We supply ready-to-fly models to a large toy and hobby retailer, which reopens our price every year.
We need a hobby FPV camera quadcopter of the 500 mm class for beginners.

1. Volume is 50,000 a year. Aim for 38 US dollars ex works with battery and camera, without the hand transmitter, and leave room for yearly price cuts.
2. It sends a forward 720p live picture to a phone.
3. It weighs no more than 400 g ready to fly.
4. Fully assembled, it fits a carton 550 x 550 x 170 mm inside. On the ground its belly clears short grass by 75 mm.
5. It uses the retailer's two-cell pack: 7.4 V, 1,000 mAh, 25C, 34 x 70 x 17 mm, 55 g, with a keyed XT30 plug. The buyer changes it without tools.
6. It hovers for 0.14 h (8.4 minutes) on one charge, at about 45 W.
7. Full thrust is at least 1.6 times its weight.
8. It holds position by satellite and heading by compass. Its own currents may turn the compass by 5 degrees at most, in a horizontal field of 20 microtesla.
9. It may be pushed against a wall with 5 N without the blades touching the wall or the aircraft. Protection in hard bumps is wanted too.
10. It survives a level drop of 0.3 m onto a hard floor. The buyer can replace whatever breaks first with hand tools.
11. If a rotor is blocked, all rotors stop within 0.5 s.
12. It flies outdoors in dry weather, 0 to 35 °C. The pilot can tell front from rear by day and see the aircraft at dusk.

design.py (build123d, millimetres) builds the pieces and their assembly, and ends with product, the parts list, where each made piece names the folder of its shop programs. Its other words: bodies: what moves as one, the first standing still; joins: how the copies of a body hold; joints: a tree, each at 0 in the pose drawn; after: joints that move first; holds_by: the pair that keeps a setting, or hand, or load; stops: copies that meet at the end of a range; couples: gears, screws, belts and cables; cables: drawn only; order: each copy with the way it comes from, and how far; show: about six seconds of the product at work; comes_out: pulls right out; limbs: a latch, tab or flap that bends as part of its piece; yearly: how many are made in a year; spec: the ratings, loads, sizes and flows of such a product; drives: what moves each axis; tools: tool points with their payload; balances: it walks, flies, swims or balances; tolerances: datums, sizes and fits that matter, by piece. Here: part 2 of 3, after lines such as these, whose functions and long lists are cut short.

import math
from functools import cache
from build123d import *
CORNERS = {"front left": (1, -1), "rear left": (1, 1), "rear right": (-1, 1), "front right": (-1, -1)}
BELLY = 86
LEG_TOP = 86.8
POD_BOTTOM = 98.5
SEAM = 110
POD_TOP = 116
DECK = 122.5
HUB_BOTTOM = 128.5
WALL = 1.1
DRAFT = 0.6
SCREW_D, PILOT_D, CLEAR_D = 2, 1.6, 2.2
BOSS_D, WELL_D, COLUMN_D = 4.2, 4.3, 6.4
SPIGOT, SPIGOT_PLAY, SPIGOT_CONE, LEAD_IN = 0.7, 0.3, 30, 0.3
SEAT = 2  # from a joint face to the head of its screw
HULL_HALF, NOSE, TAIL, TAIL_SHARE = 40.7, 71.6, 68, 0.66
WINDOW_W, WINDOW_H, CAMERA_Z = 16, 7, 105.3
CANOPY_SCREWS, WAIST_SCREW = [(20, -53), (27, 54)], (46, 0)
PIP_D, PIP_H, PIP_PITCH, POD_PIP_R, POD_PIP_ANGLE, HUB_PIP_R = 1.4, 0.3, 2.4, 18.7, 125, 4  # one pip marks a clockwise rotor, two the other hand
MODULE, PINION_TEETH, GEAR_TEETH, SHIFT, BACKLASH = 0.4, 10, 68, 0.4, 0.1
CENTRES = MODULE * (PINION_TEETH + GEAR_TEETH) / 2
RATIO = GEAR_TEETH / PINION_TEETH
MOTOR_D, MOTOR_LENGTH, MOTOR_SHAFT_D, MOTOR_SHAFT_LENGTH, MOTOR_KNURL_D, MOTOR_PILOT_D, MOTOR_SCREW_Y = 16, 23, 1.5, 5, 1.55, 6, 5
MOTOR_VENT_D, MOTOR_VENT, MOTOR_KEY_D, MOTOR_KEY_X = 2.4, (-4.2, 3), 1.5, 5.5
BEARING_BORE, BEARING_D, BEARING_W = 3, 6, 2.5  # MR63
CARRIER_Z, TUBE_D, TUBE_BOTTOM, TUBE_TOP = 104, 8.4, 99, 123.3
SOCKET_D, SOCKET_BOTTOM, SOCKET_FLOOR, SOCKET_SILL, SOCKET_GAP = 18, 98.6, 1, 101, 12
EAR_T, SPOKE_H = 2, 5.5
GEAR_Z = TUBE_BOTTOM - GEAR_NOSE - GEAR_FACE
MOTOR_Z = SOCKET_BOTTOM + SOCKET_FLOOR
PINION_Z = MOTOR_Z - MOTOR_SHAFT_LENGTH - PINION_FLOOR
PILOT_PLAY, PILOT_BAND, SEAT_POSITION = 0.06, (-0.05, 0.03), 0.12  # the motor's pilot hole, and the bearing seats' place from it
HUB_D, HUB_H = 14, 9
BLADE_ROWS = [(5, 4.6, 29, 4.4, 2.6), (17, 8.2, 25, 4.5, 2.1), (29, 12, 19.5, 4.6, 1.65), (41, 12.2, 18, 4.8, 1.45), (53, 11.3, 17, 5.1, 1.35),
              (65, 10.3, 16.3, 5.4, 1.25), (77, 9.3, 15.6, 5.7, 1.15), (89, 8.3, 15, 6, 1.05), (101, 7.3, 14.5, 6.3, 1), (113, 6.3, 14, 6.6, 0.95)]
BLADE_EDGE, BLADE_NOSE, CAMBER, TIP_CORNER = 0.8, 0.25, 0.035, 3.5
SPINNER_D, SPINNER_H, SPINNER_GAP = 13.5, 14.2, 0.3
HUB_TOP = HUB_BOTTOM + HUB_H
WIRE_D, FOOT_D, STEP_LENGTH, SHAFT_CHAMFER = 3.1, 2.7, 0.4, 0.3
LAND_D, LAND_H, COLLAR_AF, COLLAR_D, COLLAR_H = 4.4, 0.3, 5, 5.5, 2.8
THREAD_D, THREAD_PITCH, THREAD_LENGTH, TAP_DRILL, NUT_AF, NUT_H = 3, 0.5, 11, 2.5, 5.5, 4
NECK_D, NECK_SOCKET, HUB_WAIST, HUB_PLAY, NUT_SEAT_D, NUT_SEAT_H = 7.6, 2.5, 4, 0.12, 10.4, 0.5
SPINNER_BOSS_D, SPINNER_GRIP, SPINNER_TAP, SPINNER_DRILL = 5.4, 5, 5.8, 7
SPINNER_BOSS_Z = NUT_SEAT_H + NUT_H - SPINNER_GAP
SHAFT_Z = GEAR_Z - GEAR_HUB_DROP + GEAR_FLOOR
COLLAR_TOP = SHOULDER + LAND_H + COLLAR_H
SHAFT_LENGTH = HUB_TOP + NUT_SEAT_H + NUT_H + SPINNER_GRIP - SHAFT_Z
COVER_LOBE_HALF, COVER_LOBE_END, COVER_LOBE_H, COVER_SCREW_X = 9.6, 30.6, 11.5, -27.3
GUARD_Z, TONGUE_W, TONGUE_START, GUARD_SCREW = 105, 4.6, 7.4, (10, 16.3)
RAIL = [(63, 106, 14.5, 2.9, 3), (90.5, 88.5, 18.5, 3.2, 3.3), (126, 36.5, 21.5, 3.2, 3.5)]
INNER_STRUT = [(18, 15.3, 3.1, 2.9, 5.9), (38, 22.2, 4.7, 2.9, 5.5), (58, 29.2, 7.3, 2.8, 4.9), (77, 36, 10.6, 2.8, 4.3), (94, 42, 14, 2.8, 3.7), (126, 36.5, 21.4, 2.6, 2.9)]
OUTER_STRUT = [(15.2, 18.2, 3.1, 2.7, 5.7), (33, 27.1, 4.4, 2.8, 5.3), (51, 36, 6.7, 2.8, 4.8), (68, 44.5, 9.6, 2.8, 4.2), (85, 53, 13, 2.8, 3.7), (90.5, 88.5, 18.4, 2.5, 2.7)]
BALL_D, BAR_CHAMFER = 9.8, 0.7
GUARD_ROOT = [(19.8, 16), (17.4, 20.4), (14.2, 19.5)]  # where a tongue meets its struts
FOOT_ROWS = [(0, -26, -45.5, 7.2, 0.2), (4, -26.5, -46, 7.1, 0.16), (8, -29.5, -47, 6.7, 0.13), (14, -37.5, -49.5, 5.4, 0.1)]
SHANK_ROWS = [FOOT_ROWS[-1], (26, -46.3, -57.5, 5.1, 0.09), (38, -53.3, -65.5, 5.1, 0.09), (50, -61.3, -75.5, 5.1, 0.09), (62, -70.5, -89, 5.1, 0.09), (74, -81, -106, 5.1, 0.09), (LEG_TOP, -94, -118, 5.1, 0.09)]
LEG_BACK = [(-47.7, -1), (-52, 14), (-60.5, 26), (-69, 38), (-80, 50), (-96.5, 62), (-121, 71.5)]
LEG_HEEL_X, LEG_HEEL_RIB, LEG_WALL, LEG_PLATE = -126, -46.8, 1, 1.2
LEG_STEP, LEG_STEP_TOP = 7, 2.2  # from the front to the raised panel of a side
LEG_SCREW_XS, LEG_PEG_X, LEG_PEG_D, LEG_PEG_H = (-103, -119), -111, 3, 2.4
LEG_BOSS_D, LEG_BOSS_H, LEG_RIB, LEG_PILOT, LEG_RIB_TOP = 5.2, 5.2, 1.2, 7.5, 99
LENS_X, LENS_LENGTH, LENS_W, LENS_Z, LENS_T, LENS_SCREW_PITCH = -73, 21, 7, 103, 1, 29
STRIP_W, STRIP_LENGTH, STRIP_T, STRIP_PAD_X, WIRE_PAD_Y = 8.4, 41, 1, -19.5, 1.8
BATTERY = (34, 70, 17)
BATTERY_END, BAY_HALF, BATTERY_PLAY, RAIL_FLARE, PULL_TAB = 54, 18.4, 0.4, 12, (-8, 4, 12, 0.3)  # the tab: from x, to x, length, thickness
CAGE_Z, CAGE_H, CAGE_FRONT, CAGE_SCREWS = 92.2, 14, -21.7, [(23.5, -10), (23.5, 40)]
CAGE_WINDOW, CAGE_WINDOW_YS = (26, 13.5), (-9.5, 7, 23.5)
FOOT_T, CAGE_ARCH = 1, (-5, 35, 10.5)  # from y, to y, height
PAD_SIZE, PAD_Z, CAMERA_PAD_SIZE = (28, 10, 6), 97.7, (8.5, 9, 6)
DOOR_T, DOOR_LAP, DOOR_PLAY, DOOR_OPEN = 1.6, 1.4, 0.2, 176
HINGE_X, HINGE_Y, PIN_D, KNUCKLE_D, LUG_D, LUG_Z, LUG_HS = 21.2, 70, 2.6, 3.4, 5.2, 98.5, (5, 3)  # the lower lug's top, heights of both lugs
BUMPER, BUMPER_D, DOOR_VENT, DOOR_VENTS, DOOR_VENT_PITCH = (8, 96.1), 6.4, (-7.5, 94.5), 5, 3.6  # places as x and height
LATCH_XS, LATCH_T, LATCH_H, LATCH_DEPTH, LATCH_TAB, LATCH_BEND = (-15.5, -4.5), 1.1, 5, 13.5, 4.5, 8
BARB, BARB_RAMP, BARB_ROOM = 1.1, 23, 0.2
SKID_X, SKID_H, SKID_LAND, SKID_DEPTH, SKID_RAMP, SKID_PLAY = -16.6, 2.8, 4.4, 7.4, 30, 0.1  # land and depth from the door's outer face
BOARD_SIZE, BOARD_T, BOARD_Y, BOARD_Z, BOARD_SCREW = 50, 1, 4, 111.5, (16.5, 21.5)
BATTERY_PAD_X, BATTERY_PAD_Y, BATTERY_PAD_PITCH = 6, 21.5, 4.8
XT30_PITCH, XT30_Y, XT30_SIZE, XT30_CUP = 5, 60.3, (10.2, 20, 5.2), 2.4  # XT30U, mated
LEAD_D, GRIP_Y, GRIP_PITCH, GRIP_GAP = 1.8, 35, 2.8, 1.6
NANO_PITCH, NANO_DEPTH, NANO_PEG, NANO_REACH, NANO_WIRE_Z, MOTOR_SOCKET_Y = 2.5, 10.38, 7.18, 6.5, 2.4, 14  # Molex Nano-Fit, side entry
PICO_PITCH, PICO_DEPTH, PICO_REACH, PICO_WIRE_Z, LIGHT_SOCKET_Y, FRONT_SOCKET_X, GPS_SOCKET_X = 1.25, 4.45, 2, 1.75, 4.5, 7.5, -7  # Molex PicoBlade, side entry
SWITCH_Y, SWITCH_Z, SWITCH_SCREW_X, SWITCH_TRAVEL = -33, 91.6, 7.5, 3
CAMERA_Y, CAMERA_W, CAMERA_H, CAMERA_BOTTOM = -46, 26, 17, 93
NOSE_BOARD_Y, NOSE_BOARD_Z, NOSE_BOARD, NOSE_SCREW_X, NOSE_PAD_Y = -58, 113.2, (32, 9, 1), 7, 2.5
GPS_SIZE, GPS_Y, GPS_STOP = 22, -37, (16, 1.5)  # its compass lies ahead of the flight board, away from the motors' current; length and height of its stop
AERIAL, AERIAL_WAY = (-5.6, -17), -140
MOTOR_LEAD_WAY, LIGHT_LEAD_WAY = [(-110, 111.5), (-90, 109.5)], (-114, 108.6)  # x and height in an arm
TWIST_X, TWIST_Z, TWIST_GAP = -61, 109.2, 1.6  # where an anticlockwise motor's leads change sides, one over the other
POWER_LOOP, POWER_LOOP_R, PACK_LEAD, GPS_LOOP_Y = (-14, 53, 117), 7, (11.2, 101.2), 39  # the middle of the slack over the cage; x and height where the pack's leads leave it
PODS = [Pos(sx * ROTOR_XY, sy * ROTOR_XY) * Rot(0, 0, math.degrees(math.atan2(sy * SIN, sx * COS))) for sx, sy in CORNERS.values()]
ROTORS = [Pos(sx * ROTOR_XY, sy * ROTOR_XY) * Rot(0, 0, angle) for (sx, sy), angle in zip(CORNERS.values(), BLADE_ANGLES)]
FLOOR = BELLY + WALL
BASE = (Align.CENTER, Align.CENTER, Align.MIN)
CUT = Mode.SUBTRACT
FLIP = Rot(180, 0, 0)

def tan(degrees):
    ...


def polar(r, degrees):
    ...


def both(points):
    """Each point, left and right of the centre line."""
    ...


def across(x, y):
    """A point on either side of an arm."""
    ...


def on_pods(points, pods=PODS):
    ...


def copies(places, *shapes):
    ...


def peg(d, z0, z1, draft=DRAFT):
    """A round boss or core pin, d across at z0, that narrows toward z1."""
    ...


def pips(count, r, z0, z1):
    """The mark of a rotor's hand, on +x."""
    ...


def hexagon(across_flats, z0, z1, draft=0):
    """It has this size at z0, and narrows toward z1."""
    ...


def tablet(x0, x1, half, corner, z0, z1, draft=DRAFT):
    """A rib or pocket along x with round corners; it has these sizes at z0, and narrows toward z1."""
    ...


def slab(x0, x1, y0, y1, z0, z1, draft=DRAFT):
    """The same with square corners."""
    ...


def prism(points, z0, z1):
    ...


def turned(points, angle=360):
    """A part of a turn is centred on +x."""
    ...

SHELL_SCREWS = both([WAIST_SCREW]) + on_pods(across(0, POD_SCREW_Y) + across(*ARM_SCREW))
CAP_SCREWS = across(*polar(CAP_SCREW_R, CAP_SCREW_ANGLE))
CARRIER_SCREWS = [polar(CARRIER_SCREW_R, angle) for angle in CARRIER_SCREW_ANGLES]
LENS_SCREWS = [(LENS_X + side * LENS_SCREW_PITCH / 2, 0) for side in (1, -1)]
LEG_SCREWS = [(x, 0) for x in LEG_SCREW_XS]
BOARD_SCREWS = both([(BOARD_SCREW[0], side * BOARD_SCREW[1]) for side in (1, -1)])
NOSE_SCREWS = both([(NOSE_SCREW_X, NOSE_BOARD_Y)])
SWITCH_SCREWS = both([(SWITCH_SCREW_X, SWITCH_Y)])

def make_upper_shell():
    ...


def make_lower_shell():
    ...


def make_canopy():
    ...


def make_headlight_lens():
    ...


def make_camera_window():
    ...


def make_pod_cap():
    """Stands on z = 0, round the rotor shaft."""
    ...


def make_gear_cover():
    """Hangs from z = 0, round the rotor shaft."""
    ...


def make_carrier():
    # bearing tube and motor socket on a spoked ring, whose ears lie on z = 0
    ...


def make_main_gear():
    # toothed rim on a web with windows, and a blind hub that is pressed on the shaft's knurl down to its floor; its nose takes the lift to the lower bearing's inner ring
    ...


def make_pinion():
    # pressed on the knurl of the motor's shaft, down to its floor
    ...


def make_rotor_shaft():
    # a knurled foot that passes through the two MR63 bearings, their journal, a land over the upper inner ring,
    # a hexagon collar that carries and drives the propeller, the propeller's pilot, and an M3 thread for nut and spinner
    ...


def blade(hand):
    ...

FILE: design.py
def make_propeller(hand):
    tip, tip_half = BLADE_ROWS[-1][:2]
    corners = slab(tip - TIP_CORNER, tip + 1, -2 * tip_half, 2 * tip_half, 0, HUB_H + 1, 0) - tablet(0, tip + 0.05, tip_half + 0.4, TIP_CORNER, -1, HUB_H + 2, 0)
    seat, top = SHAFT_Z + COLLAR_TOP - HUB_BOTTOM, HUB_H + NUT_SEAT_H
    mouth = seat - NECK_SOCKET
    with BuildPart() as propeller:
        add([peg(HUB_D + 0.2, HUB_H / 2, HUB_H, 1.5), peg(HUB_D + 0.2, HUB_H / 2, 0, 1.5)])
        with PolarLocations(0, 2):
            add(blade(hand) - corners)
        # cored hub, which the nut clamps on the shaft's collar; its neck has a hexagon socket, and the nut's seat the mark of its hand
        add(peg(HUB_D - 2.6, -1, HUB_H - 1.2, 1), mode=CUT)
        add([peg(NECK_D, mouth, HUB_H - 1, -1), peg(NUT_SEAT_D, HUB_H, top, 5)])
        add([hexagon(COLLAR_AF + HUB_PLAY, mouth, seat, DRAFT), peg(COLLAR_D + 2 * LEAD_IN, mouth, mouth + 2 * LEAD_IN, 45)], mode=CUT)
        add([peg(WIRE_D + HUB_PLAY, HUB_WAIST, seat, -DRAFT), peg(WIRE_D + HUB_PLAY, HUB_WAIST, top, -DRAFT), peg(WIRE_D + 2 * LEAD_IN, seat, seat + LEAD_IN, 45)], mode=CUT)
        add(copies([Rot(0, 0, 180)], *pips(1 + (hand > 0), HUB_PIP_R, top, top - PIP_H)), mode=CUT)
    return propeller.part


def make_clockwise_propeller():
    return make_propeller(-1)


def make_anticlockwise_propeller():
    return make_propeller(1)


def spinner_blank():
    """As moulded: a dome with a boss inside."""
    r, bore, boss = SPINNER_D / 2, NUT_SEAT_D / 2 + 0.2, SPINNER_BOSS_D / 2
    with BuildPart() as blank:
        with BuildSketch(Plane.XZ):
            with BuildLine():
                Spline((r, 0), (5.9, 6.2), (3.6, 12), (0, SPINNER_H), tangents=((-0.03, 1), (-1, 0)))
                Polyline((0, SPINNER_H), (0, SPINNER_BOSS_Z), (boss, SPINNER_BOSS_Z), (boss + 0.1, 8.6), (3.9, 8.6))
                ThreePointArc((3.9, 8.6), (4.85, 5.6), (bore, 2))
                Polyline((bore, 2), (bore + 0.05, 0.3), (bore + 0.3, 0), (r, 0))
            make_face()
        revolve(axis=Axis.Z)
        add(peg(TAP_DRILL - 0.3, SPINNER_BOSS_Z, SPINNER_BOSS_Z + SPINNER_DRILL - 0.5), mode=CUT)
    return blank.part


def make_spinner():
    # screwed by hand onto the shaft's M3 thread until its boss jams on the lock nut; its rim stays clear of the hub
    tapped, drilled = SPINNER_BOSS_Z + SPINNER_TAP, SPINNER_BOSS_Z + SPINNER_DRILL
    with BuildPart() as spinner:
        add(spinner_blank())
        add(turned([(0, 0), (THREAD_D / 2, 0), (THREAD_D / 2, tapped), (TAP_DRILL / 2, tapped), (TAP_DRILL / 2, drilled), (0, drilled + TAP_DRILL / 2 / tan(59))]), mode=CUT)
    return spinner.part


def bar(path):
    """A bar with chamfered edges through (x, y, z, width, depth), mitred at its corners."""
    rings = []
    for k, (x, y, z, w, h) in enumerate(path):
        ways = [(Vector(b[:2]) - Vector(a[:2])).normalized() for a, b in list(zip(path, path[1:]))[max(k - 1, 0):k + 1]]
        along = (ways[0] + ways[-1]).normalized()
        sideways = Vector(-along.Y, along.X) / along.dot(ways[0])
        a, b, c = w / 2, h / 2, BAR_CHAMFER
        corners = [(a, c - b), (a, b - c), (a - c, b), (c - a, b), (-a, b - c), (-a, c - b), (c - a, -b), (a - c, -b)]
        rings.append(Wire.make_polygon([Vector(x, y, z + up) + sideways * out for out, up in corners]))
    return Solid.make_loft(rings, ruled=True)


def guard_paths():
    flipped = lambda path: [(x, -y, *rest) for x, y, *rest in path]
    return [RAIL + flipped(RAIL)[::-1], INNER_STRUT, OUTER_STRUT, flipped(INNER_STRUT), flipped(OUTER_STRUT)]


def make_guard():
    """Its tongues lie on z = 0; the origin is on the rotor's axis."""
    x, y = GUARD_SCREW
    high = SEAM - GUARD_Z - 0.2
    with BuildPart() as guard:
        for path in guard_paths():
            add(bar(path))
        for side in (1, -1):
            root = [(TONGUE_START, y - TONGUE_W / 2), (19.6, y - TONGUE_W / 2), *GUARD_ROOT, (13.2, y + TONGUE_W / 2), (TONGUE_START, y + TONGUE_W / 2)]
            add(prism([(a, side * b) for a, b in root], 0, high))
        with Locations(*across(x, y)):
            add(peg(PILOT_D, -1, high + 1, 0), mode=CUT)
        with Locations(*[(a, b, RAIL[0][2]) for a, b in across(*RAIL[0][:2])]):
            Sphere(BALL_D / 2, rotation=(0, 0, 150))
            add(peg(5.4, -BALL_D / 2, 2.2, 2), mode=CUT)  # cored from below
    return guard.part


def leg_loft(rows, inset, ruled):
    rings = []
    every = FOOT_ROWS + SHANK_ROWS[1:]
    for row in rows:
        k = every.index(row)
        before, after = every[max(k - 1, 0)], every[min(k + 1, len(every) - 1)]
        z, front, flange, half, spread = row
        step, depth = 0.45 * (front - flange) if z < 50 else LEG_STEP if z < LEG_TOP else LEG_STEP_TOP, front - flange
        wall = inset * math.hypot(1, (after[1] - before[1]) / (after[0] - before[0]))
        if inset:
            z += {0: -1, LEG_TOP: -inset}.get(z, 0)
            front += inset * (row[0] == LEG_TOP)
            side = [(wall + 0.2, half - inset - 0.6), (wall + 1.2, half - inset + 0.2), (step + 2.2, half + 0.8 - inset + spread * step), (depth + 24, half + 1 - inset + spread * (depth + 24))]
        else:
            side = [(0.45, 1), (0, 1.6), (0, half - 1.3), (1.4, half), (step, half + spread * step), (step + 0.4, half + 0.7 + spread * step),
                    (depth, half + 0.7 + spread * depth), (depth + 0.4, half + 1.1 + spread * depth), (depth + 20, half + 1.1 + spread * (depth + 20))]
        rings.append(Wire.make_polygon([(front - d, y, z) for d, y in side] + [(front - d, -y, z) for d, y in side[::-1]]))
    return Solid.make_loft(rings, ruled=ruled)


def leg_body(inset=0):
    return leg_loft(FOOT_ROWS, inset, True) + leg_loft(SHANK_ROWS, inset, False)


def behind_leg(ahead=0):
    """All that lies behind and below the edge of the leg's open side."""
    edge = [Vector(x + ahead, -40, z) for x, z in LEG_BACK]
    corners = [edge[-1], Vector(LEG_HEEL_X + ahead, -40, LEG_TOP), Vector(LEG_HEEL_X + ahead - 0.3, -40, LEG_TOP + 1), Vector(-170, -40, LEG_TOP + 1), Vector(-170, -40, -1), edge[0]]
    return Solid.extrude(Face(Wire([Edge.make_spline(edge), *(Edge.make_line(a, b) for a, b in zip(corners, corners[1:]))])), (0, 80, 0))


def make_leg():
    """A channel, open toward the body; it stands on z = 0, and the origin is on the rotor's axis."""
    seat = LEG_TOP - LEG_BOSS_H
    with BuildPart() as room:
        add(leg_body(LEG_WALL))
        add([slab(LEG_HEEL_RIB - 0.5, LEG_HEEL_RIB + 0.5, -15, 15, -2, 28, -0.5), slab(-170, 0, -20, 20, LEG_TOP - LEG_PLATE, LEG_TOP, 0)], mode=CUT)
        # a boss round each screw, on a rib that takes its pull to both sides
        with Locations(*LEG_SCREWS):
            add([peg(LEG_BOSS_D, seat, LEG_TOP, -1), slab(-LEG_RIB / 2, LEG_RIB / 2, -15, 15, seat, LEG_TOP, -1)], mode=CUT)
    with BuildPart() as leg:
        add(leg_body())
        add(room.part, mode=CUT)
        add(behind_leg(), mode=CUT)
        with Locations((LEG_PEG_X, 0)):
            add(peg(LEG_PEG_D, LEG_TOP - 0.5, LEG_TOP + LEG_PEG_H - 0.4, 0) + peg(LEG_PEG_D, LEG_TOP + LEG_PEG_H - 0.4, LEG_TOP + LEG_PEG_H, 40))
        with Locations(*LEG_SCREWS):
            add(peg(CLEAR_D, LEG_TOP, seat - 1, -DRAFT), mode=CUT)
    return leg.part


def lens_tub(inset=0):
    tub = tablet(inset - LENS_LENGTH / 2, LENS_LENGTH / 2 - inset, LENS_W / 2 - inset, 2 - inset, inset, -14, 1)
    return tub.split(Plane((0, 0, inset - 8.6), z_dir=(-tan(8), 0, 1)))


def make_arm_lens():
    # a tub that hangs from its flange at z = 0 through the arm's keel
    with BuildPart() as lens:
        add(tablet(-LENS_SCREW_PITCH / 2 - 2.6, LENS_SCREW_PITCH / 2 + 2.6, STRIP_W / 2, 2, LENS_T, 0, 2))
        add(lens_tub())
        add(lens_tub(LENS_T), mode=CUT)
        with Locations(*both([(LENS_SCREW_PITCH / 2, 0)])):
            add(peg(CLEAR_D, -1, 2, 0), mode=CUT)
    return lens.part


def cage_body(inset=0):
    half = BAY_HALF + WALL - inset
    return slab(-half, half, CAGE_FRONT + inset, BATTERY_END - 1 + 3 * inset, -inset, CAGE_H - inset, 1)


def cage_arch():
    """Lets air past the battery's sides."""
    return slab(-BAY_HALF - 4, BAY_HALF + 4, *CAGE_ARCH[:2], -1, CAGE_ARCH[2], 5)


def make_battery_cage():
    # roof and walls of the battery bay, which carry the flight board; its feet lie on z = 0
    posts = [(x, y + BOARD_Y) for x, y in BOARD_SCREWS]
    with BuildPart() as cage:
        add(cage_body())
        for x, y in both(CAGE_SCREWS):
            add(tablet(-5.5, 5.5, 3, 2.6, 0, FOOT_T).moved(Pos(x - math.copysign(2.7, x), y)))
        with Locations(*posts):
            add(peg(BOSS_D + 0.2, CAGE_H - 0.5, BOARD_Z - CAGE_Z, 1))
        with Locations(*[(BATTERY_PAD_X + k * GRIP_PITCH, GRIP_Y) for k in (-1, 0, 1)]):
            add(slab((GRIP_GAP - GRIP_PITCH) / 2, (GRIP_PITCH - GRIP_GAP) / 2, -2.5, 2.5, CAGE_H - 0.5, CAGE_H + 3))  # grip the power leads
        add(cage_body(WALL), mode=CUT)
        add(cage_arch(), mode=CUT)
        ramp = [(BATTERY_END - 4, CAGE_H - WALL), (BATTERY_END, CAGE_H - WALL), (BATTERY_END, CAGE_H - WALL + 0.8)]
        add(Solid.extrude(Face(Wire.make_polygon([(0.4 - BAY_HALF, y, z) for y, z in ramp])), (2 * BAY_HALF - 0.8, 0, 0)), mode=CUT)  # leads the battery under the roof
        with Locations(*posts):
            add(peg(PILOT_D, BOARD_Z - CAGE_Z + 1, CAGE_H - 0.2, 0), mode=CUT)
        with Locations(*both(CAGE_SCREWS)):
            add(peg(CLEAR_D, -1, 2, 0), mode=CUT)
        with Locations(*[(0, y) for y in CAGE_WINDOW_YS]):
            add(tablet(-CAGE_WINDOW[0] / 2, CAGE_WINDOW[0] / 2, CAGE_WINDOW[1] / 2, 2, CAGE_H - 2, CAGE_H + 1, 0), mode=CUT)
    return cage.part


def foam_pad(length, width, thickness):
    with BuildPart() as pad:
        with BuildSketch():
            RectangleRounded(length, width, 1)
        extrude(amount=thickness)
    return pad.part


def make_battery_pad():
    # soft open-cell polyurethane foam, 4 kPa when squeezed by a quarter, that presses the battery against the door with 1 N
    return foam_pad(*PAD_SIZE)


def make_camera_pad():
    # the same foam, which holds the camera still in its slot
    return foam_pad(*CAMERA_PAD_SIZE)


DOOR_TOP = SEAM - DOOR_PLAY
LATCH_BOTTOM = DOOR_TOP - LATCH_H
CATCH = HINGE_Y - TAIL + WALL + BARB_ROOM


def door_latch():
    """A U-shaped spring. The square barb on its upper arm catches behind the upper shell's tail, and lets go only when the two tabs are pinched."""
    top, bottom, tab, deep, inside = DOOR_TOP, LATCH_BOTTOM, -LATCH_TAB, LATCH_DEPTH, LATCH_DEPTH - LATCH_T
    slope, ramp_end = tan(DRAFT), CATCH + 0.5 + BARB / tan(BARB_RAMP)
    gap = (inside - tab) * slope
    with BuildPart() as latch:
        with BuildSketch(Plane.YZ.offset(LATCH_XS[0])) as side:
            Polygon((top - (CATCH - tab) * slope, tab), (top, CATCH), (top + BARB, CATCH), (top + BARB, CATCH + 0.5), (top, ramp_end), (top - (deep - ramp_end) * slope, deep),
                    (bottom + deep * slope, deep), (bottom, 0), (bottom - tab * slope, tab),
                    (bottom + LATCH_T, tab), (bottom + LATCH_T + gap, inside), (top - LATCH_T - gap, inside), (top - LATCH_T, tab), align=None)
            for z, r in ((deep, 2), (inside, 1)):
                fillet(side.vertices().filter_by_position(Axis.Y, z - 0.1, z + 0.1), r)
        extrude(amount=LATCH_XS[1] - LATCH_XS[0], dir=(1, 0, 0))
        add(slab(*LATCH_XS, BELLY, DECK, 0, deep + 1) + slab(*LATCH_XS, BELLY, DECK, 0, tab - 1), mode=Mode.INTERSECT)
    return latch.part


def door_skid():
    """A rib that rides up on the bay's floor as the door shuts, and carries its free end, so that the hinge's play doesn't lower the barb."""
    sole = FLOOR + SKID_PLAY
    with BuildPart() as skid:
        add(slab(SKID_X - WALL / 2, SKID_X + WALL / 2, sole, sole + SKID_H, DOOR_T, SKID_DEPTH))
        split(bisect_by=Plane((0, sole, SKID_LAND), z_dir=(0, 1, -tan(SKID_RAMP))))
    return skid.part


def make_battery_door():
    # it laps the tail and swings aside on an upright hinge; y is the height, and z points from its outer face into the bay
    edge, knuckle, sill, c = -BAY_HALF - DOOR_LAP, LUG_Z + DOOR_PLAY, BELLY + 0.4, 0.5
    low, high, pin = LUG_Z - LUG_HS[0] + DOOR_PLAY, SEAM + LUG_HS[1], PIN_D / 2
    with BuildPart() as door:
        add(prism([(edge, sill), (BAY_HALF, sill), (BAY_HALF, knuckle), (HINGE_X, knuckle), (HINGE_X, DOOR_TOP), (edge, DOOR_TOP)], 0, DOOR_T))
        add(slab(LATCH_XS[0] - 1, LATCH_XS[1] + 1, LATCH_BOTTOM + LATCH_T, SEAM, -1, DOOR_T + 1, 0), mode=CUT)
        add([door_latch(), door_skid()])
        add(Pos(HINGE_X, 0) * Rot(-90, 0, 0) * turned([(0, low), (pin - c, low), (pin, low + c), (pin, knuckle), (KNUCKLE_D / 2, knuckle), (KNUCKLE_D / 2, DOOR_TOP),
                                                       (pin, DOOR_TOP), (pin, high - 2 * c), (pin - c, high), (0, high)]))
        add(slab(LATCH_XS[1], HINGE_X, knuckle, knuckle + 2, 0, 0.1 - KNUCKLE_D / 2, 2))  # takes the battery's push to the lower pin
        add(slab(edge, edge + DOOR_LAP, LATCH_BOTTOM, DOOR_TOP, DOOR_T, HINGE_Y - TAIL, 0))  # bears on the tail
        with Locations(BUMPER):
            add(peg(BUMPER_D, 0, HINGE_Y - BATTERY_END))  # holds the battery in
            add(peg(BUMPER_D - 2 * WALL, 0, HINGE_Y - BATTERY_END - WALL), mode=CUT)
        with Locations(DOOR_VENT):
            with GridLocations(DOOR_VENT_PITCH, 1, DOOR_VENTS, 1):
                add(tablet(-0.75, 0.75, 4, 0.6, -1, DOOR_T + 1, 0), mode=CUT)
    return door.part


# Circuit boards, bare

EDGE = BOARD_SIZE / 2
MOTOR_SOCKETS = [(sx * (EDGE - NANO_DEPTH), sy * MOTOR_SOCKET_Y, 90 - 90 * sx) for sx, sy in CORNERS.values()]  # x and y of the pins, way of the mouth
LIGHT_SOCKETS = [(sx * (EDGE - PICO_DEPTH), sy * LIGHT_SOCKET_Y, 90 - 90 * sx) for sx, sy in CORNERS.values()]
NOSE_SOCKET, SWITCH_SOCKET, CAMERA_SOCKET = [(x, PICO_DEPTH - EDGE, -90) for x in (0, FRONT_SOCKET_X, -FRONT_SOCKET_X)]
SMALL_SOCKETS = [*LIGHT_SOCKETS, NOSE_SOCKET, SWITCH_SOCKET, CAMERA_SOCKET]
GPS_SOCKET = (GPS_SOCKET_X, EDGE - PICO_DEPTH, 90)


def pin_row(pins, pitch, x=0):
    return [(x, (k - (pins - 1) / 2) * pitch) for k in range(pins)]


def make_flight_board():
    with BuildPart() as board:
        with BuildSketch():
            RectangleRounded(BOARD_SIZE, BOARD_SIZE, 3)
            with Locations(*BOARD_SCREWS):
                Circle(CLEAR_D / 2, mode=CUT)
            for sockets, holes, d in ((MOTOR_SOCKETS, pin_row(2, NANO_PITCH), 1.2), (MOTOR_SOCKETS, pin_row(2, NANO_PITCH, NANO_PEG), 1.7),
                                      (SMALL_SOCKETS, pin_row(2, PICO_PITCH), 0.5), ([GPS_SOCKET], pin_row(6, PICO_PITCH), 0.5)):
                with Locations(*[Pos(x, y) * Rot(0, 0, way) for x, y, way in sockets]):
                    with Locations(*holes):
                        Circle(d / 2, mode=CUT)
        extrude(amount=BOARD_T)
    return board.part


STRIP_END = LENS_SCREW_PITCH / 2 + 3


def make_light_board():
    with BuildPart() as board:
        with BuildSketch():
            with Locations((STRIP_END - STRIP_LENGTH / 2, 0)):
                RectangleRounded(STRIP_LENGTH, STRIP_W, 1)
            with Locations(*both([(LENS_SCREW_PITCH / 2, 0)])):
                Circle(CLEAR_D / 2, mode=CUT)
        extrude(amount=STRIP_T)
    return board.part


def make_nose_board():
    with BuildPart() as board:
        with BuildSketch():
            RectangleRounded(*NOSE_BOARD[:2], 1)
            with Locations(*both([(NOSE_SCREW_X, 0)])):
                Circle(CLEAR_D / 2, mode=CUT)
        extrude(amount=NOSE_BOARD[2])
    return board.part


# Bought parts

def cross_recess(top, size):
    return slab(-size / 2, size / 2, -0.25, 0.25, top - 0.9, top, 0) + slab(-0.25, 0.25, -size / 2, size / 2, top - 0.9, top, 0)


def make_tapping_screw(length):
    r = SCREW_D / 2
    with BuildPart() as screw:
        add(turned([(0, -length), (0.2, -length), (r, 1.6 - length), (r, 0), (1.9, 0), (1.9, 0.96), (1.3, 1.66), (0, 1.66)]))
        add(cross_recess(1.66, 2), mode=CUT)
    return screw.part


def make_motor_screw():
    with BuildPart() as screw:
        add(turned([(0, -3), (0.6, -3), (0.8, -2.8), (0.8, 0), (1.6, 0), (1.6, 0.58), (1, 1.3), (0, 1.3)]))
        add(cross_recess(1.3, 1.6), mode=CUT)
    return screw.part


def make_nut():
    with BuildPart() as nut:
        add(hexagon(NUT_AF, 0, 2.4))
        add(turned([(0, 2.4), (2.6, 2.4), (2.6, NUT_H - 0.4), (2.2, NUT_H), (0, NUT_H)]))  # nylon insert
        add(peg(THREAD_D, 0, NUT_H, 0), mode=CUT)
    return nut.part


def raceway(r, play=0):
    """The groove of a bearing's inner ring, from this radius inward."""
    return [(r, BEARING_W / 2 - 0.45 + play), (1.75 + play, BEARING_W / 2 - 0.2), (1.75 + play, BEARING_W / 2 + 0.2), (r, BEARING_W / 2 + 0.45 - play)]


def make_inner_ring():
    r, h = BEARING_BORE / 2, BEARING_W
    with BuildPart() as ring:
        add(turned([(r, 0), (1.95, 0), *raceway(1.95), (1.95, h), (r, h)]))
    return ring.part


def make_outer_ring():
    r, h = BEARING_D / 2, BEARING_W
    with BuildPart() as ring:
        add(turned([(2, 0.25), (2.55, 0.25), (2.55, 0), (r, 0), (r, h), (2.55, h), (2.55, h - 0.25), (2, h - 0.25), *raceway(2, 0.03)[::-1]]))
    return ring.part


TERMINAL = (-MOTOR_D / 2 - 1.9, 1.4, MOTOR_LENGTH - 2.5)


def make_motor_can():
    """The face that bears on the socket lies on z = 0; the shaft points down."""
    r, hole, top = MOTOR_D / 2, MOTOR_SHAFT_D / 2 + 0.02, MOTOR_LENGTH
    with BuildPart() as can:
        add(turned([(hole, -0.9), (MOTOR_PILOT_D / 2, -0.9), (MOTOR_PILOT_D / 2, 0), (r - 0.4, 0), (r, 0.4), (r, top - 0.4), (r - 0.4, top), (2.5, top), (2.5, top + 1),
                    (hole, top + 1), (hole, top - 2), (5.3, top - 2), (5.3, 3.2), (hole, 3.2)]))
        with Locations(*across(0, MOTOR_SCREW_Y)):
            add(peg(1.6, 0, 2.8, 0), mode=CUT)
        # air holes through both ends, and the locating hole
        add(copies(across(*MOTOR_VENT), peg(MOTOR_VENT_D, 0, 4, 0), peg(MOTOR_VENT_D, top - 3, top, 0)) + copies([(MOTOR_KEY_X, 0)], peg(MOTOR_KEY_D, 0, 1.2, 0)), mode=CUT)
        with Locations(*across(*TERMINAL[:2])):
            add(slab(-0.9, 2.4, -0.75, 0.75, TERMINAL[2], TERMINAL[2] + 0.4, 0))
    return can.part


def make_motor_armature():
    r, knurl = MOTOR_SHAFT_D / 2, MOTOR_KNURL_D / 2
    with BuildPart() as armature:
        add(turned([(0, -MOTOR_SHAFT_LENGTH), (r - 0.2, -MOTOR_SHAFT_LENGTH), (knurl, 0.2 - MOTOR_SHAFT_LENGTH), (knurl, -1.2), (r, -1.1), (r, 3.3), (2, 3.3), (2, 4.2), (5, 4.2), (5, 17), (2, 17), (2, MOTOR_LENGTH - 2.1), (r, MOTOR_LENGTH - 2.1), (r, MOTOR_LENGTH + 0.6), (0, MOTOR_LENGTH + 0.6)]))
    return armature.part


def make_socket(pins, pitch, depth, margin, high, pin_d, peg_x=None):
    """A side-entry header: its pins go down through z = 0, and its mouth opens toward +x."""
    half = (pins - 1) * pitch / 2 + margin
    with BuildPart() as socket:
        add(slab(-pin_d - 0.4, depth, -half, half, 0, high, 0))
        add(slab(0.42 * depth, depth, 0.5 - half, half - 0.5, 0.6, high - 0.5, 0), mode=CUT)
        add(slab(0.6 * depth, depth, -0.4, 0.4, high - 1, high, 0), mode=CUT)
        with Locations(*pin_row(pins, pitch)):
            add(peg(pin_d, 0, -BOARD_T - 1, 0))
        if peg_x:
            add(copies(pin_row(pins, pitch, peg_x), peg(1.6, 0, -BOARD_T - 0.5, 0)))
    return socket.part


def make_plug(pins, pitch, depth, margin, high, reach):
    """The keyed plug, as it sits in its header."""
    half = (pins - 1) * pitch / 2 + margin + 0.015
    with BuildPart() as plug:
        add(slab(0.42 * depth, depth + reach, 0.5 - half, half - 0.5, 0.6, high - 0.5, 0))
        add(slab(0.62 * depth, depth + reach, -0.35, 0.35, high - 1, high, 0))
    return plug.part


NANO, PICO, PICO_6 = (2, NANO_PITCH, NANO_DEPTH, 1.72, 4.8), (2, PICO_PITCH, PICO_DEPTH, 1.5, 3.5), (6, PICO_PITCH, PICO_DEPTH, 1.5, 3.5)


def xt30_key(grow):
    """The plug's nose, with one corner cut off."""
    w, length, h = XT30_SIZE
    return slab(0.7 - grow - w / 2, w / 2 - 0.7 + grow, length * 0.35, length * 0.7, 0.7 - grow, h - 0.7 + grow, 0) - slab(3.4, 6, 0, length, h - 1.7, h, 0)


def solder_cups(y):
    return [Solid.make_cylinder(1.3, XT30_CUP, Plane((side * XT30_PITCH / 2, y, XT30_SIZE[2] / 2), z_dir=(0, 1, 0))) for side in (1, -1)]


def make_power_socket():
    w, length, h = XT30_SIZE
    with BuildPart() as socket:
        add([slab(-w / 2, w / 2, XT30_CUP, length * 0.64, 0, h, 0), *solder_cups(0)])
        add(xt30_key(0), mode=CUT)
    return socket.part


def make_power_plug():
    w, length, h = XT30_SIZE
    with BuildPart() as plug:
        add([slab(-w / 2, w / 2, length * 0.64, length - XT30_CUP, 0, h, 0), xt30_key(0.02), *solder_cups(length - XT30_CUP)])
    return plug.part

def make_battery():
    with BuildPart() as battery:
        Box(*BATTERY, align=BASE)
        fillet(battery.edges().filter_by(Axis.Y), 2.5)
        add(slab(-11, -1.2, BATTERY[1] / 2 - 5, BATTERY[1] / 2, 6, 10.2, 0), mode=CUT)  # balance socket, JST XH with three poles
        x0, x1, length, thickness = PULL_TAB
        add(slab(x0, x1, BATTERY[1] / 2, BATTERY[1] / 2 + length, BATTERY[2] - thickness, BATTERY[2], 0))
    return battery.part


def make_switch_case():
    """Its plate lies on z = 0, the knob points down."""
    with BuildPart() as case:
        add([slab(-9.7, 9.7, -2.9, 2.9, 0, 0.8, 0), slab(-5.4, 5.4, -2.9, 2.9, 0, 5, 0)])
        add([slab(-1.5 - SWITCH_TRAVEL / 2, 1.5 + SWITCH_TRAVEL / 2, -1.55, 1.55, 0, 1, 0), slab(-4.6, 4.6, -2.05, 2.05, 0.8, 3.1, 0)], mode=CUT)
        with Locations(*both([(SWITCH_SCREW_X, 0)])):
            add(peg(CLEAR_D, 0, 1, 0), mode=CUT)
        with GridLocations(3, 1, 3, 1):
            add(slab(-0.7, 0.7, -0.2, 0.2, 5, 7.5, 0))
    return case.part


def make_switch_knob():
    with BuildPart() as knob:
        add([slab(-1.5, 1.5, -1.5, 1.5, BELLY - 1.5 - SWITCH_Z, 1, 0), slab(-3, 3, -2, 2, 0.85, 3.05, 0)])
    return knob.part


def make_camera():
    """Its board stands on z = 0, the lens looks toward -y."""
    lens = CAMERA_Z - CAMERA_BOTTOM
    with BuildPart() as camera:
        add(slab(-CAMERA_W / 2, CAMERA_W / 2, -0.6, 0.6, 0, CAMERA_H, 0))
        add([slab(-4.5, 4.5, -7, 0, lens - 4.5, lens + 4.5, 0), slab(-9.5, 9.5, 0, 2.6, 2, CAMERA_H - 2, 0)])
        add(Solid.make_cylinder(3.5, 18.4, Plane((0, 0, lens), z_dir=(0, -1, 0))))
        add(Solid.make_cone(2.6, 1, 1.2, Plane((0, -18.4, lens), z_dir=(0, 1, 0))), mode=CUT)
    return camera.part


def make_receiver():
    with BuildPart() as receiver:
        Box(GPS_SIZE, GPS_SIZE, 4, align=BASE)
        with Locations((0, 0, 4)):
            Box(18, 18, 4, align=BASE)
    return receiver.part


def on_board(socket):
    x, y, way = socket
    return Pos(x, y + BOARD_Y, BOARD_Z + BOARD_T) * Rot(0, 0, way)


def at_height(places, z, up=True):
    return [(place if isinstance(place, Location) else Pos(*place)) * Pos(0, 0, z) * (Rot() if up else FLIP) for place in places]


XT30_PLACE = Pos(XT30_SIZE[1] / 2, XT30_Y, FLOOR) * Rot(0, 0, 90)
DOOR_PLACE = Pos(0, HINGE_Y) * Rot(90, 0, 0)
MOTORS = on_pods([(-CENTRES, 0)])

if __name__ == "__main__":
    clockwise, anticlockwise, spinner, guard, leg = make_clockwise_propeller(), make_anticlockwise_propeller(), make_spinner(), make_guard(), make_leg()
    cap, cover, carrier, gear, pinion, shaft = make_pod_cap(), make_gear_cover(), make_carrier(), make_main_gear(), make_pinion(), make_rotor_shaft()
    can, armature, motor_screw, lens, strip = make_motor_can(), make_motor_armature(), make_motor_screw(), make_arm_lens(), make_light_board()
    inner_ring, outer_ring, nut = make_inner_ring(), make_outer_ring(), make_nut()
    screw = {length: make_tapping_screw(length) for length in (5, 6, 12, 16)}
    motor_socket, motor_plug, small_socket, small_plug = make_socket(*NANO, 1, NANO_PEG), make_plug(*NANO, NANO_REACH), make_socket(*PICO, 0.4), make_plug(*PICO, PICO_REACH)
    bearings = [rotor * Pos(0, 0, z) for rotor in ROTORS for z in (TUBE_BOTTOM, TUBE_TOP - BEARING_W)]
    assembly = Compound(children=[
        Pos() * make_lower_shell(),  # Lower shell-1
        Pos() * make_upper_shell(),  # Upper shell-1
        Pos() * make_canopy(),  # Canopy-1
        Pos() * make_headlight_lens(),  # Headlight lens-1
        Pos() * make_camera_window(),  # Camera window-1
        *[place * leg for place in PODS],  # Leg
        *[place * guard for place in at_height(PODS, GUARD_Z)],  # Guard
        *[place * cap for place in at_height(PODS, POD_TOP)],  # Pod cap
        *[place * cover for place in at_height(PODS, POD_BOTTOM)],  # Gear cover
        *[place * carrier for place in at_height(PODS, CARRIER_Z)],  # Carrier
        *[place * can for place in at_height(MOTORS, MOTOR_Z)],  # Motor can
        *[place * armature for place in at_height(MOTORS, MOTOR_Z)],  # Motor armature
        *[place * pinion for place in at_height(MOTORS, PINION_Z)],  # Pinion
        *[place * Rot(0, 0, 180 / GEAR_TEETH) * gear for place in at_height(PODS, GEAR_Z)],  # Main gear
        *[place * shaft for place in at_height(ROTORS, SHAFT_Z)],  # Rotor shaft
        *[place * inner_ring for place in bearings],  # Bearing inner ring
        *[place * outer_ring for place in bearings],  # Bearing outer ring
        ROTORS[0] * Pos(0, 0, HUB_BOTTOM) * clockwise,  # Front clockwise propeller-1
        ROTORS[1] * Pos(0, 0, HUB_BOTTOM) * anticlockwise,  # Rear anticlockwise propeller-1
        ROTORS[2] * Pos(0, 0, HUB_BOTTOM) * clockwise,  # Rear clockwise propeller-1
        ROTORS[3] * Pos(0, 0, HUB_BOTTOM) * anticlockwise,  # Front anticlockwise propeller-1
        *[place * nut for place in at_height(ROTORS, HUB_TOP + NUT_SEAT_H)],  # Propeller nut
        *[place * spinner for place in at_height(ROTORS, HUB_TOP + SPINNER_GAP)],  # Spinner
        *[place * Pos(LENS_X, 0, LENS_Z) * lens for place in PODS],  # Arm lens
        *[place * Pos(LENS_X, 0, LENS_Z + LENS_T + STRIP_T) * FLIP * strip for place in PODS],  # Light board
        Pos(0, NOSE_BOARD_Y, NOSE_BOARD_Z) * make_nose_board(),  # Nose board-1
        Pos(0, BOARD_Y, BOARD_Z) * make_flight_board(),  # Flight board-1
        *[on_board(socket) * motor_socket for socket in MOTOR_SOCKETS],  # Motor socket
        *[on_board(socket) * motor_plug for socket in MOTOR_SOCKETS],  # Motor plug
        *[on_board(socket) * small_socket for socket in SMALL_SOCKETS],  # Small socket
        *[on_board(socket) * small_plug for socket in SMALL_SOCKETS],  # Small plug
        on_board(GPS_SOCKET) * make_socket(*PICO_6, 0.4),  # Receiver socket-1
        on_board(GPS_SOCKET) * make_plug(*PICO_6, PICO_REACH),  # Receiver plug-1
        Pos(0, GPS_Y, DECK) * make_receiver(),  # Satellite receiver-1
        Pos(0, CAMERA_Y, CAMERA_BOTTOM) * make_camera(),  # Camera-1
        Pos(0, NOSE_BOARD_Y, NOSE_BOARD_Z - CAMERA_PAD_SIZE[2]) * make_camera_pad(),  # Camera pad-1
        Pos(0, SWITCH_Y, SWITCH_Z) * make_switch_case(),  # Switch case-1
        Pos(SWITCH_TRAVEL / 2, SWITCH_Y, SWITCH_Z) * make_switch_knob(),  # Switch knob-1
        Pos(0, 0, CAGE_Z) * make_battery_cage(),  # Battery cage-1
        Pos(0, CAGE_FRONT + WALL + 0.12, PAD_Z) * Rot(-91, 0, 0) * make_battery_pad(),  # Battery pad-1
        Pos(0, BATTERY_END - BATTERY[1] / 2, FLOOR) * make_battery(),  # Battery-1
        XT30_PLACE * make_power_socket(),  # Power socket-1
        XT30_PLACE * make_power_plug(),  # Power plug-1
        DOOR_PLACE * make_battery_door(),  # Battery door-1
        *[place * screw[6] for place in at_height(SHELL_SCREWS, SEAM - SEAT, up=False)],  # Shell screw
        *[place * screw[16] for place in at_height(both(CANOPY_SCREWS), SEAM - SEAT, up=False)],  # Canopy screw
        *[place * screw[6] for place in at_height(on_pods(CAP_SCREWS), POD_TOP + SEAT)],  # Cap screw
        *[place * screw[6] for place in at_height(on_pods([(COVER_SCREW_X, 0)]), POD_BOTTOM - SEAT, up=False)],  # Cover screw
        *[place * screw[12] for place in at_height(on_pods(across(*GUARD_SCREW)), POD_BOTTOM - WALL, up=False)],  # Guard screw
        *[place * screw[12] for place in at_height(on_pods(LEG_SCREWS), LEG_TOP - LEG_BOSS_H, up=False)],  # Leg screw
        *[place * screw[6] for place in at_height(on_pods(CARRIER_SCREWS), CARRIER_Z + EAR_T)],  # Carrier screw
        *[place * motor_screw for place in at_height(on_pods(across(-CENTRES, MOTOR_SCREW_Y)), SOCKET_BOTTOM, up=False)],  # Motor screw
        *[place * screw[6] for place in at_height(on_pods(LENS_SCREWS), LENS_Z + LENS_T + STRIP_T)],  # Light screw
        *[place * screw[6] for place in at_height(NOSE_SCREWS, NOSE_BOARD_Z + NOSE_BOARD[2])],  # Nose board screw
        *[place * screw[6] for place in at_height([(x, y + BOARD_Y) for x, y in BOARD_SCREWS], BOARD_Z + BOARD_T)],  # Board screw
        *[place * screw[5] for place in at_height(both(CAGE_SCREWS), CAGE_Z + FOOT_T)],  # Cage screw
        *[place * screw[5] for place in at_height(SWITCH_SCREWS, SWITCH_Z + 0.8)],  # Switch screw
    ])


def named(piece, first=1, last=None):
    return [f"{piece}-{k}" for k in range(first, (last or first) + 1)]


def share(piece, k, count):
    """The copies of a piece that belong to corner k."""
    return named(piece, (k - 1) * count + 1, k * count)


def put(names, way=None, travel=20):
    return {"put": names, "from": way, "travel": travel} if way else {"put": names}


def spot(place, point, way):
    at = (place * Pos(*point)).position
    return ["frame", list(at), list((place * Pos(Vector(point) + Vector(way).normalized())).position - at)]


def cable(d, colour, *through):
    return {"d": d, "finish": f"{colour} plastic", "through": list(through)}


def from_plug(socket, side, big=False):
    end, pitch, high = (NANO_DEPTH + NANO_REACH, NANO_PITCH, NANO_WIRE_Z) if big else (PICO_DEPTH + PICO_REACH, PICO_PITCH, PICO_WIRE_Z)
    return spot(on_board(socket), (end, side * pitch / 2, high), (1, 0, 0))


UP, DOWN, BODY = [0, 0, 1], [0, 0, -1], Pos()
PROPELLERS = ["Front clockwise propeller-1", "Rear anticlockwise propeller-1", "Rear clockwise propeller-1", "Front anticlockwise propeller-1"]
DARK, ORANGE = "#3a3a3c plastic", "#f5821f plastic"
SCREW_LENGTHS = {"Shell": 6, "Canopy": 16, "Cap": 6, "Cover": 6, "Guard": 12, "Leg": 12, "Carrier": 6, "Light": 6, "Nose board": 6, "Board": 6, "Cage": 5, "Switch": 5}
MOTOR = "brushed DC motor 16 x 24 with vented can and knurled shaft, 7.4 V, 15 W at 31000 rpm and 3.2 A, 0.7 ohm, 1.6 mN m/A"
BEARING = "ball bearing MR63ZZ 3x6x2.5"
SWITCH = "slide switch SS-12F15G7, 0.5 A"

bodies, joints, couples, drives, joins, cables, drive_groups = {"frame": ["Lower shell-1"]}, [], [], [], [], [], []
for k, (corner, place, propeller) in enumerate(zip(CORNERS, PODS, PROPELLERS), 1):
    rotor, motor, clockwise_turning = f"{corner} rotor", f"{corner} motor", k % 2
    axis = DOWN if clockwise_turning else UP
    inner, outer = share("Bearing inner ring", k, 2), share("Bearing outer ring", k, 2)
    shaft_k, gear_k, pinion_k, can_k, armature_k, carrier_k = (f"{piece}-{k}" for piece in ("Rotor shaft", "Main gear", "Pinion", "Motor can", "Motor armature", "Carrier"))
    bodies[rotor] = [shaft_k, gear_k, propeller, f"Spinner-{k}", f"Propeller nut-{k}", *inner]
    bodies[motor] = [armature_k, pinion_k]
    joints += [{"name": rotor, "type": "hinge", "on": "frame", "moves": rotor, "at": spot(place, (0, 0, SEAM), UP)[1], "axis": axis},
               {"name": motor, "type": "hinge", "on": "frame", "moves": motor, "at": spot(place, (-CENTRES, 0, SEAM), UP)[1], "axis": axis}]
    couples.append({"follows": motor, "drive": rotor, "ratio": -RATIO, "between": [pinion_k, gear_k]})
    # hover takes 0.018 N m at 3250 rpm and 1.9 A; full throttle gives 4400 rpm at 3.4 A, and 1.8 times the weight in thrust
    drives.append({"joint": rotor, "by": [can_k, armature_k], "rated": 0.026, "peak": 0.035, "speed": 4400 * 360 // 60, "brake": False})
    joins += [[gear_k, shaft_k, "press"], [pinion_k, armature_k, "press"],
              *([ring, carrier_k, "press"] for ring in outer),
              *([screw, can_k, "glue"] for screw in share("Motor screw", k, 2)),  # thread lock
              [f"Motor socket-{k}", "Flight board-1", "solder"], [f"Motor plug-{k}", f"Motor socket-{k}", "press"]]  # the plug is held by its own latch
    # the shaft hangs by its collar in the bearings, and the gear, pressed on from below, makes it captive
    drive_groups += [{"group": f"motor {k}", "steps": [put([can_k, armature_k]), put([pinion_k], DOWN, 8)]},
                     {"group": f"drive {k}", "steps": [put([carrier_k]), put([inner[0], outer[0]], DOWN, 5), put([inner[1], outer[1]], UP, 5), put([f"@motor {k}"], UP),
                                                       put(share("Motor screw", k, 2), DOWN, 8), put([shaft_k], UP, 35), put([gear_k], DOWN, 10)]}]
    for side, motor_colour, light_colour in zip((-1, 1), ("red", "blue") if clockwise_turning else ("black", "white"), ("red", "black")):
        x, y = TERMINAL[0] - CENTRES, side * TERMINAL[1]
        # every plug has plus (red or white) on pin 2 and minus (blue or black) on pin 1; an anticlockwise motor takes them on the opposite terminals
        pin_side = side if clockwise_turning else -side
        twist = [] if clockwise_turning else [spot(place, (TWIST_X, 0, TWIST_Z + side * TWIST_GAP / 2), (1, side * 0.07, 0))]
        cables.append(cable(1.2, motor_colour, from_plug(MOTOR_SOCKETS[k - 1], pin_side, big=True), *(spot(place, (a, pin_side * TERMINAL[1], b), (1, 0, -0.08)) for a, b in MOTOR_LEAD_WAY), *twist,
                            spot(place, (x - 7, y, SEAM - 1.2), (1, 0, 0)), spot(place, (x, y, SEAM + 5.8), UP), spot(place, (x, y, MOTOR_Z + TERMINAL[2]), UP)))
        x, y, z = LENS_X + STRIP_PAD_X, side * WIRE_PAD_Y, LENS_Z + LENS_T + STRIP_T
        cables.append(cable(0.7, light_colour, from_plug(LIGHT_SOCKETS[k - 1], side), spot(place, (LIGHT_LEAD_WAY[0], y, LIGHT_LEAD_WAY[1]), (1, 0, -0.1)), spot(place, (x - 3, y, z + 3), (1, 0, 0)), spot(place, (x, y, z), DOWN)))

for side, colour in ((-1, "red"), (1, "black")):
    x, y, z = XT30_SIZE[1] / 2, XT30_Y + side * XT30_PITCH / 2, FLOOR + XT30_SIZE[2] / 2
    bend, roof, gripped = 3 * LEAD_D + 0.2, CAGE_Z + CAGE_H + 1.4, BATTERY_PAD_X - side * GRIP_PITCH / 2
    (pack_x, pack_z), (loop_x, loop_y, loop_z), r = PACK_LEAD, POWER_LOOP, POWER_LOOP_R + side * GRIP_PITCH / 2
    pack_x += side * GRIP_PITCH / 2
    # the pack's leads, over 40 long, fold back over the connector; the aircraft's, over 105 long from their grip, lie in a loop over the cage
    cables += [cable(LEAD_D, colour, ["battery", [pack_x, BATTERY_END, pack_z], [0, 1, 0]], ["battery", [pack_x - bend, max(y, BATTERY_END + bend), pack_z], [-1, 0, 0]], ["battery", [-x, y, pack_z], [-1, 0, 0]],
                     ["battery", [-x - (pack_z - z) / 2, y, (pack_z + z) / 2], DOWN], ["battery", [-x, y, z], [1, 0, 0]]),
               cable(LEAD_D, colour, ["battery", [x, y, z], [1, 0, 0]], ["battery", [x + bend, y, z + bend], UP], spot(BODY, (x + bend, loop_y + r, loop_z - bend), UP), spot(BODY, (x, loop_y + r, loop_z), (-1, 0, 0)),
                     spot(BODY, (loop_x, loop_y + r, loop_z), (-1, 0, 0)), spot(BODY, (loop_x - r, loop_y, loop_z), (0, -1, 0)), spot(BODY, (loop_x, loop_y - r, loop_z), (1, 0, 0)),
                     spot(BODY, (gripped - r, loop_y - r, roof), (1, 0, 0)), spot(BODY, (gripped, loop_y - 2 * r, roof), (0, -1, 0)), spot(BODY, (gripped, GRIP_Y - 3, roof), (0, -1, 0)),
                     spot(BODY, (BATTERY_PAD_X - side * BATTERY_PAD_PITCH / 2, BOARD_Y + BATTERY_PAD_Y, BOARD_Z - 0.8), (0, -1, 0.6))),
               cable(0.7, "red", from_plug(SWITCH_SOCKET, side), spot(BODY, (FRONT_SOCKET_X - 4 + side, SWITCH_Y + 1.5, SEAM - 3), (-0.5, -0.3, -1)), spot(BODY, ((side - 1) * SWITCH_TRAVEL / 2, SWITCH_Y, SWITCH_Z + 7.5), DOWN)),
               cable(0.7, colour, from_plug(CAMERA_SOCKET, side), spot(BODY, (side - FRONT_SOCKET_X, CAMERA_Y + 2.6, CAMERA_Z + 1), (0, -1, 0))),
               cable(0.7, colour, from_plug(NOSE_SOCKET, side), spot(BODY, (side * WIRE_PAD_Y, NOSE_BOARD_Y + NOSE_PAD_Y + 3, NOSE_BOARD_Z + NOSE_BOARD[2] + 3), (0, -1, 0)),
                     spot(BODY, (side * WIRE_PAD_Y, NOSE_BOARD_Y + NOSE_PAD_Y, NOSE_BOARD_Z + NOSE_BOARD[2]), DOWN))]
cables += [cable(1, "grey", from_plug(GPS_SOCKET, 0), spot(BODY, (GPS_SOCKET_X, GPS_LOOP_Y - 5, BOARD_Z + BOARD_T + PICO_WIRE_Z), (0, 1, 0)), spot(BODY, (GPS_SOCKET_X, GPS_LOOP_Y, DECK - 3.2), UP),
                 spot(BODY, (GPS_SOCKET_X, GPS_LOOP_Y - 5, DECK + 2), (0, -1, 0)), spot(BODY, (GPS_SOCKET_X, GPS_Y + GPS_SIZE / 2, DECK + 2), (0, -1, 0))),
           # the radio's quarter-wave aerial, whose end lies free, clear of the satellite receiver's shield
           cable(0.8, "grey", *(spot(on_board((*AERIAL, AERIAL_WAY)), point, way) for point, way in (((0, 0, 0), UP), ((6, 0, 6), (1, 0, 0)), ((27, 0, 6), (1, 0, 0)))))]


def moulded(folder, material="ABS", finish=DARK):
    return {"folder": folder, "material": material, "finish": finish}


def bought(name, finish, material, grams):
    return {"bought": name, "finish": finish, "material": material, "grams": grams}


def mouth(socket):
    return [*polar(1, socket[2]), 0]


def outward(place, sign=1):
    return spot(place, (0, 0, 0), (sign, 0, 0))[2]


LATCH = {"name": "door latch", "of": "Battery door-1", "box": [[LATCH_XS[0] - 0.2, DOOR_TOP - LATCH_H / 2, -LATCH_TAB - 0.2], [LATCH_XS[1] + 0.2, DOOR_TOP + BARB + 0.2, LATCH_DEPTH - 2]],
         "at": [sum(LATCH_XS) / 2, HINGE_Y - LATCH_DEPTH + 2, DOOR_TOP - LATCH_T / 2], "axis": [-1, 0, 0], "range": [0, LATCH_BEND]}
MOTOR_PILOT_HOLE = [-CENTRES, (MOTOR_PILOT_D + PILOT_PLAY) / 2, SOCKET_BOTTOM + LEAD_IN - CARRIER_Z]

product = {
    "name": "Predator FPV camera quadcopter",
    "yearly": 50000,
    "pieces": {
        "Lower shell": moulded("lower_shell"),
        "Upper shell": moulded("upper_shell"),
        "Canopy": moulded("canopy"),
        "Headlight lens": moulded("headlight_lens", "PC", "clear"),
        "Camera window": moulded("camera_window", "PC", "clear"),
        "Arm lens": moulded("arm_lens", "PC", "clear"),
        "Leg": moulded("leg"),
        "Guard": moulded("guard", "PA6"),
        "Pod cap": moulded("pod_cap"),
        "Gear cover": moulded("gear_cover"),
        "Carrier": moulded("carrier", "PA6-GF30", "black plastic"),
        "Pinion": moulded("pinion", "PA6", "white plastic"),
        "Main gear": moulded("main_gear", "acetal (POM)", "white plastic"),
        "Front clockwise propeller": moulded("clockwise_propeller", "PA6", ORANGE),
        "Front anticlockwise propeller": moulded("anticlockwise_propeller", "PA6", ORANGE),
        "Rear clockwise propeller": moulded("clockwise_propeller", "PA6"),
        "Rear anticlockwise propeller": moulded("anticlockwise_propeller", "PA6"),
        "Spinner": {**moulded("spinner", finish="chrome"),
                    "threads": [{"male": False, "d": THREAD_D, "pitch": THREAD_PITCH, "from": [0, 0, SPINNER_BOSS_Z], "to": [0, 0, SPINNER_BOSS_Z + SPINNER_TAP]}]},
        "Battery cage": moulded("battery_cage"),
        "Battery door": moulded("battery_door"),
        "Battery pad": {"folder": "battery_pad", "material": "foam", "finish": "black foam"},
        "Camera pad": {"folder": "camera_pad", "material": "foam", "finish": "black foam"},
        "Rotor shaft": {"folder": "rotor_shaft", "material": "stainless steel 304", "finish": "stainless steel",
                        "threads": [{"male": True, "d": THREAD_D, "pitch": THREAD_PITCH, "from": [0, 0, SHAFT_LENGTH], "to": [0, 0, SHAFT_LENGTH - THREAD_LENGTH]}]},
        "Flight board": {"folder": "flight_board", "material": "FR4", "finish": "green"},
        "Light board": {"folder": "light_board", "material": "FR4", "finish": "white"},
        "Nose board": {"folder": "nose_board", "material": "FR4", "finish": "white"},
        "Motor can": {**bought(MOTOR, "zinc steel", "steel", 12),
                      "threads": [{"male": False, "d": 1.6, "pitch": 0.35, "from": [0, y, 0], "to": [0, y, 2.8]} for _, y in across(0, MOTOR_SCREW_Y)]},
        "Motor armature": bought(MOTOR, "steel", "steel", 6),
        "Bearing inner ring": bought(BEARING, "steel", "steel", 0.1),
        "Bearing outer ring": bought(BEARING, "steel", "steel", 0.2),
        "Propeller nut": {"bought": f"ISO10511 M{THREAD_D}"},
        "Motor screw": {"bought": "ISO7045 M1.6x3"},
        **{f"{use} screw": {"bought": f"TAPPING {SCREW_D}x{length}"} for use, length in SCREW_LENGTHS.items()},
        "Motor socket": bought("Molex Nano-Fit header 105313-1102, 2 poles, 6.5 A", "black plastic", "PA6", 0.4),
        "Motor plug": bought("Molex Nano-Fit plug 105307-1202, 6.5 A", "black plastic", "PA6", 0.3),
        "Small socket": bought("Molex PicoBlade header 53048-0210, 2 poles, 1 A", "white plastic", "PA6", 0.07),
        "Small plug": bought("Molex PicoBlade plug 51021-0200, 1 A", "white plastic", "PA6", 0.04),
        "Receiver socket": bought("Molex PicoBlade header 53048-0610, 6 poles, 1 A", "white plastic", "PA6", 0.15),
        "Receiver plug": bought("Molex PicoBlade plug 51021-0600, 1 A", "white plastic", "PA6", 0.1),
        "Power socket": bought("XT30U-M connector, 15 A, 30 A peak", "yellow plastic", "PA6", 0.8),
        "Power plug": bought("XT30U-F connector, 15 A, 30 A peak", "yellow plastic", "PA6", 0.8),
        "Battery": bought("lithium polymer battery 2S 7.4 V 1000 mAh 25C, with protection board, thermistor and pull tab", "#3060a8 plastic", "PVC", 55),
        "Satellite receiver": bought("GPS receiver module 3.3 V 0.15 W with patch antenna, compass, shield and foam tape", "#b8a888 plastic", "ceramic", 7),
        "Camera": bought("720p Wi-Fi camera module 7.4 V 1.5 W", "black plastic", "FR4", 6),
        "Switch case": bought(SWITCH, "steel", "steel", 1),
        "Switch knob": bought(SWITCH, "black plastic", "PA6", 0.2),
    },
    "bodies": {**bodies, "door": ["Battery door-1"], "battery": ["Battery-1", "Power socket-1", "Power plug-1"], "knob": ["Switch knob-1"]},
    "joins": joins + [
        *([f"Small socket-{k}", "Flight board-1", "solder"] for k in range(1, 8)),
        # these plugs are held by the springs of their contacts
        *([f"Small plug-{k}", f"Small socket-{k}", "press"] for k in range(1, 8)), ["Receiver plug-1", "Receiver socket-1", "press"], ["Power plug-1", "Power socket-1", "press"],
        ["Receiver socket-1", "Flight board-1", "solder"],
        # self-adhesive backs, and foam tape under the receiver
        ["Battery pad-1", "Battery cage-1", "glue"], ["Camera pad-1", "Nose board-1", "glue"], ["Satellite receiver-1", "Upper shell-1", "glue"],
        ["Headlight lens-1", "Upper shell-1", "glue"], ["Camera window-1", "Lower shell-1", "glue"]],
    "joints": joints + [
        {"name": "battery door", "type": "hinge", "on": "frame", "moves": "door", "at": [HINGE_X, HINGE_Y, (LUG_Z + SEAM) / 2], "axis": DOWN, "range": [0, DOOR_OPEN],
         "after": {"door latch": LATCH_BEND}, "holds_by": ["Battery door-1", "Upper shell-1"]},
        # the pack is drawn out by its tab; the mated connector comes with it as the aircraft's leads pay out of their loop, and is parted outside
        {"name": "battery slide", "type": "slide", "on": "frame", "moves": "battery", "at": [0, BATTERY_END, FLOOR + BATTERY[2] / 2], "axis": [0, 1, 0], "range": [0, BATTERY[1]],
         "after": {"battery door": DOOR_OPEN}, "comes_out": True, "holds_by": ["Battery-1", "Battery door-1"]},
        {"name": "power switch", "type": "slide", "on": "frame", "moves": "knob", "at": [0, SWITCH_Y, SWITCH_Z], "axis": [-1, 0, 0], "range": [0, SWITCH_TRAVEL],
         "holds_by": ["Switch knob-1", "Switch case-1"]}],
    "limbs": [LATCH],
    "stops": [*({"joint": "battery door", "at": end, "between": ["Battery door-1", "Lower shell-1"]} for end in (0, DOOR_OPEN)),
              *({"joint": "power switch", "at": end, "between": ["Switch knob-1", "Switch case-1"]} for end in (0, SWITCH_TRAVEL))],
    "couples": couples,
    "drives": drives,
    "tools": [{"on": "Camera-1", "at": [0, CAMERA_Y - 18.4, CAMERA_Z], "payload_kg": 0}],  # it carries only its own camera
    "balances": True,
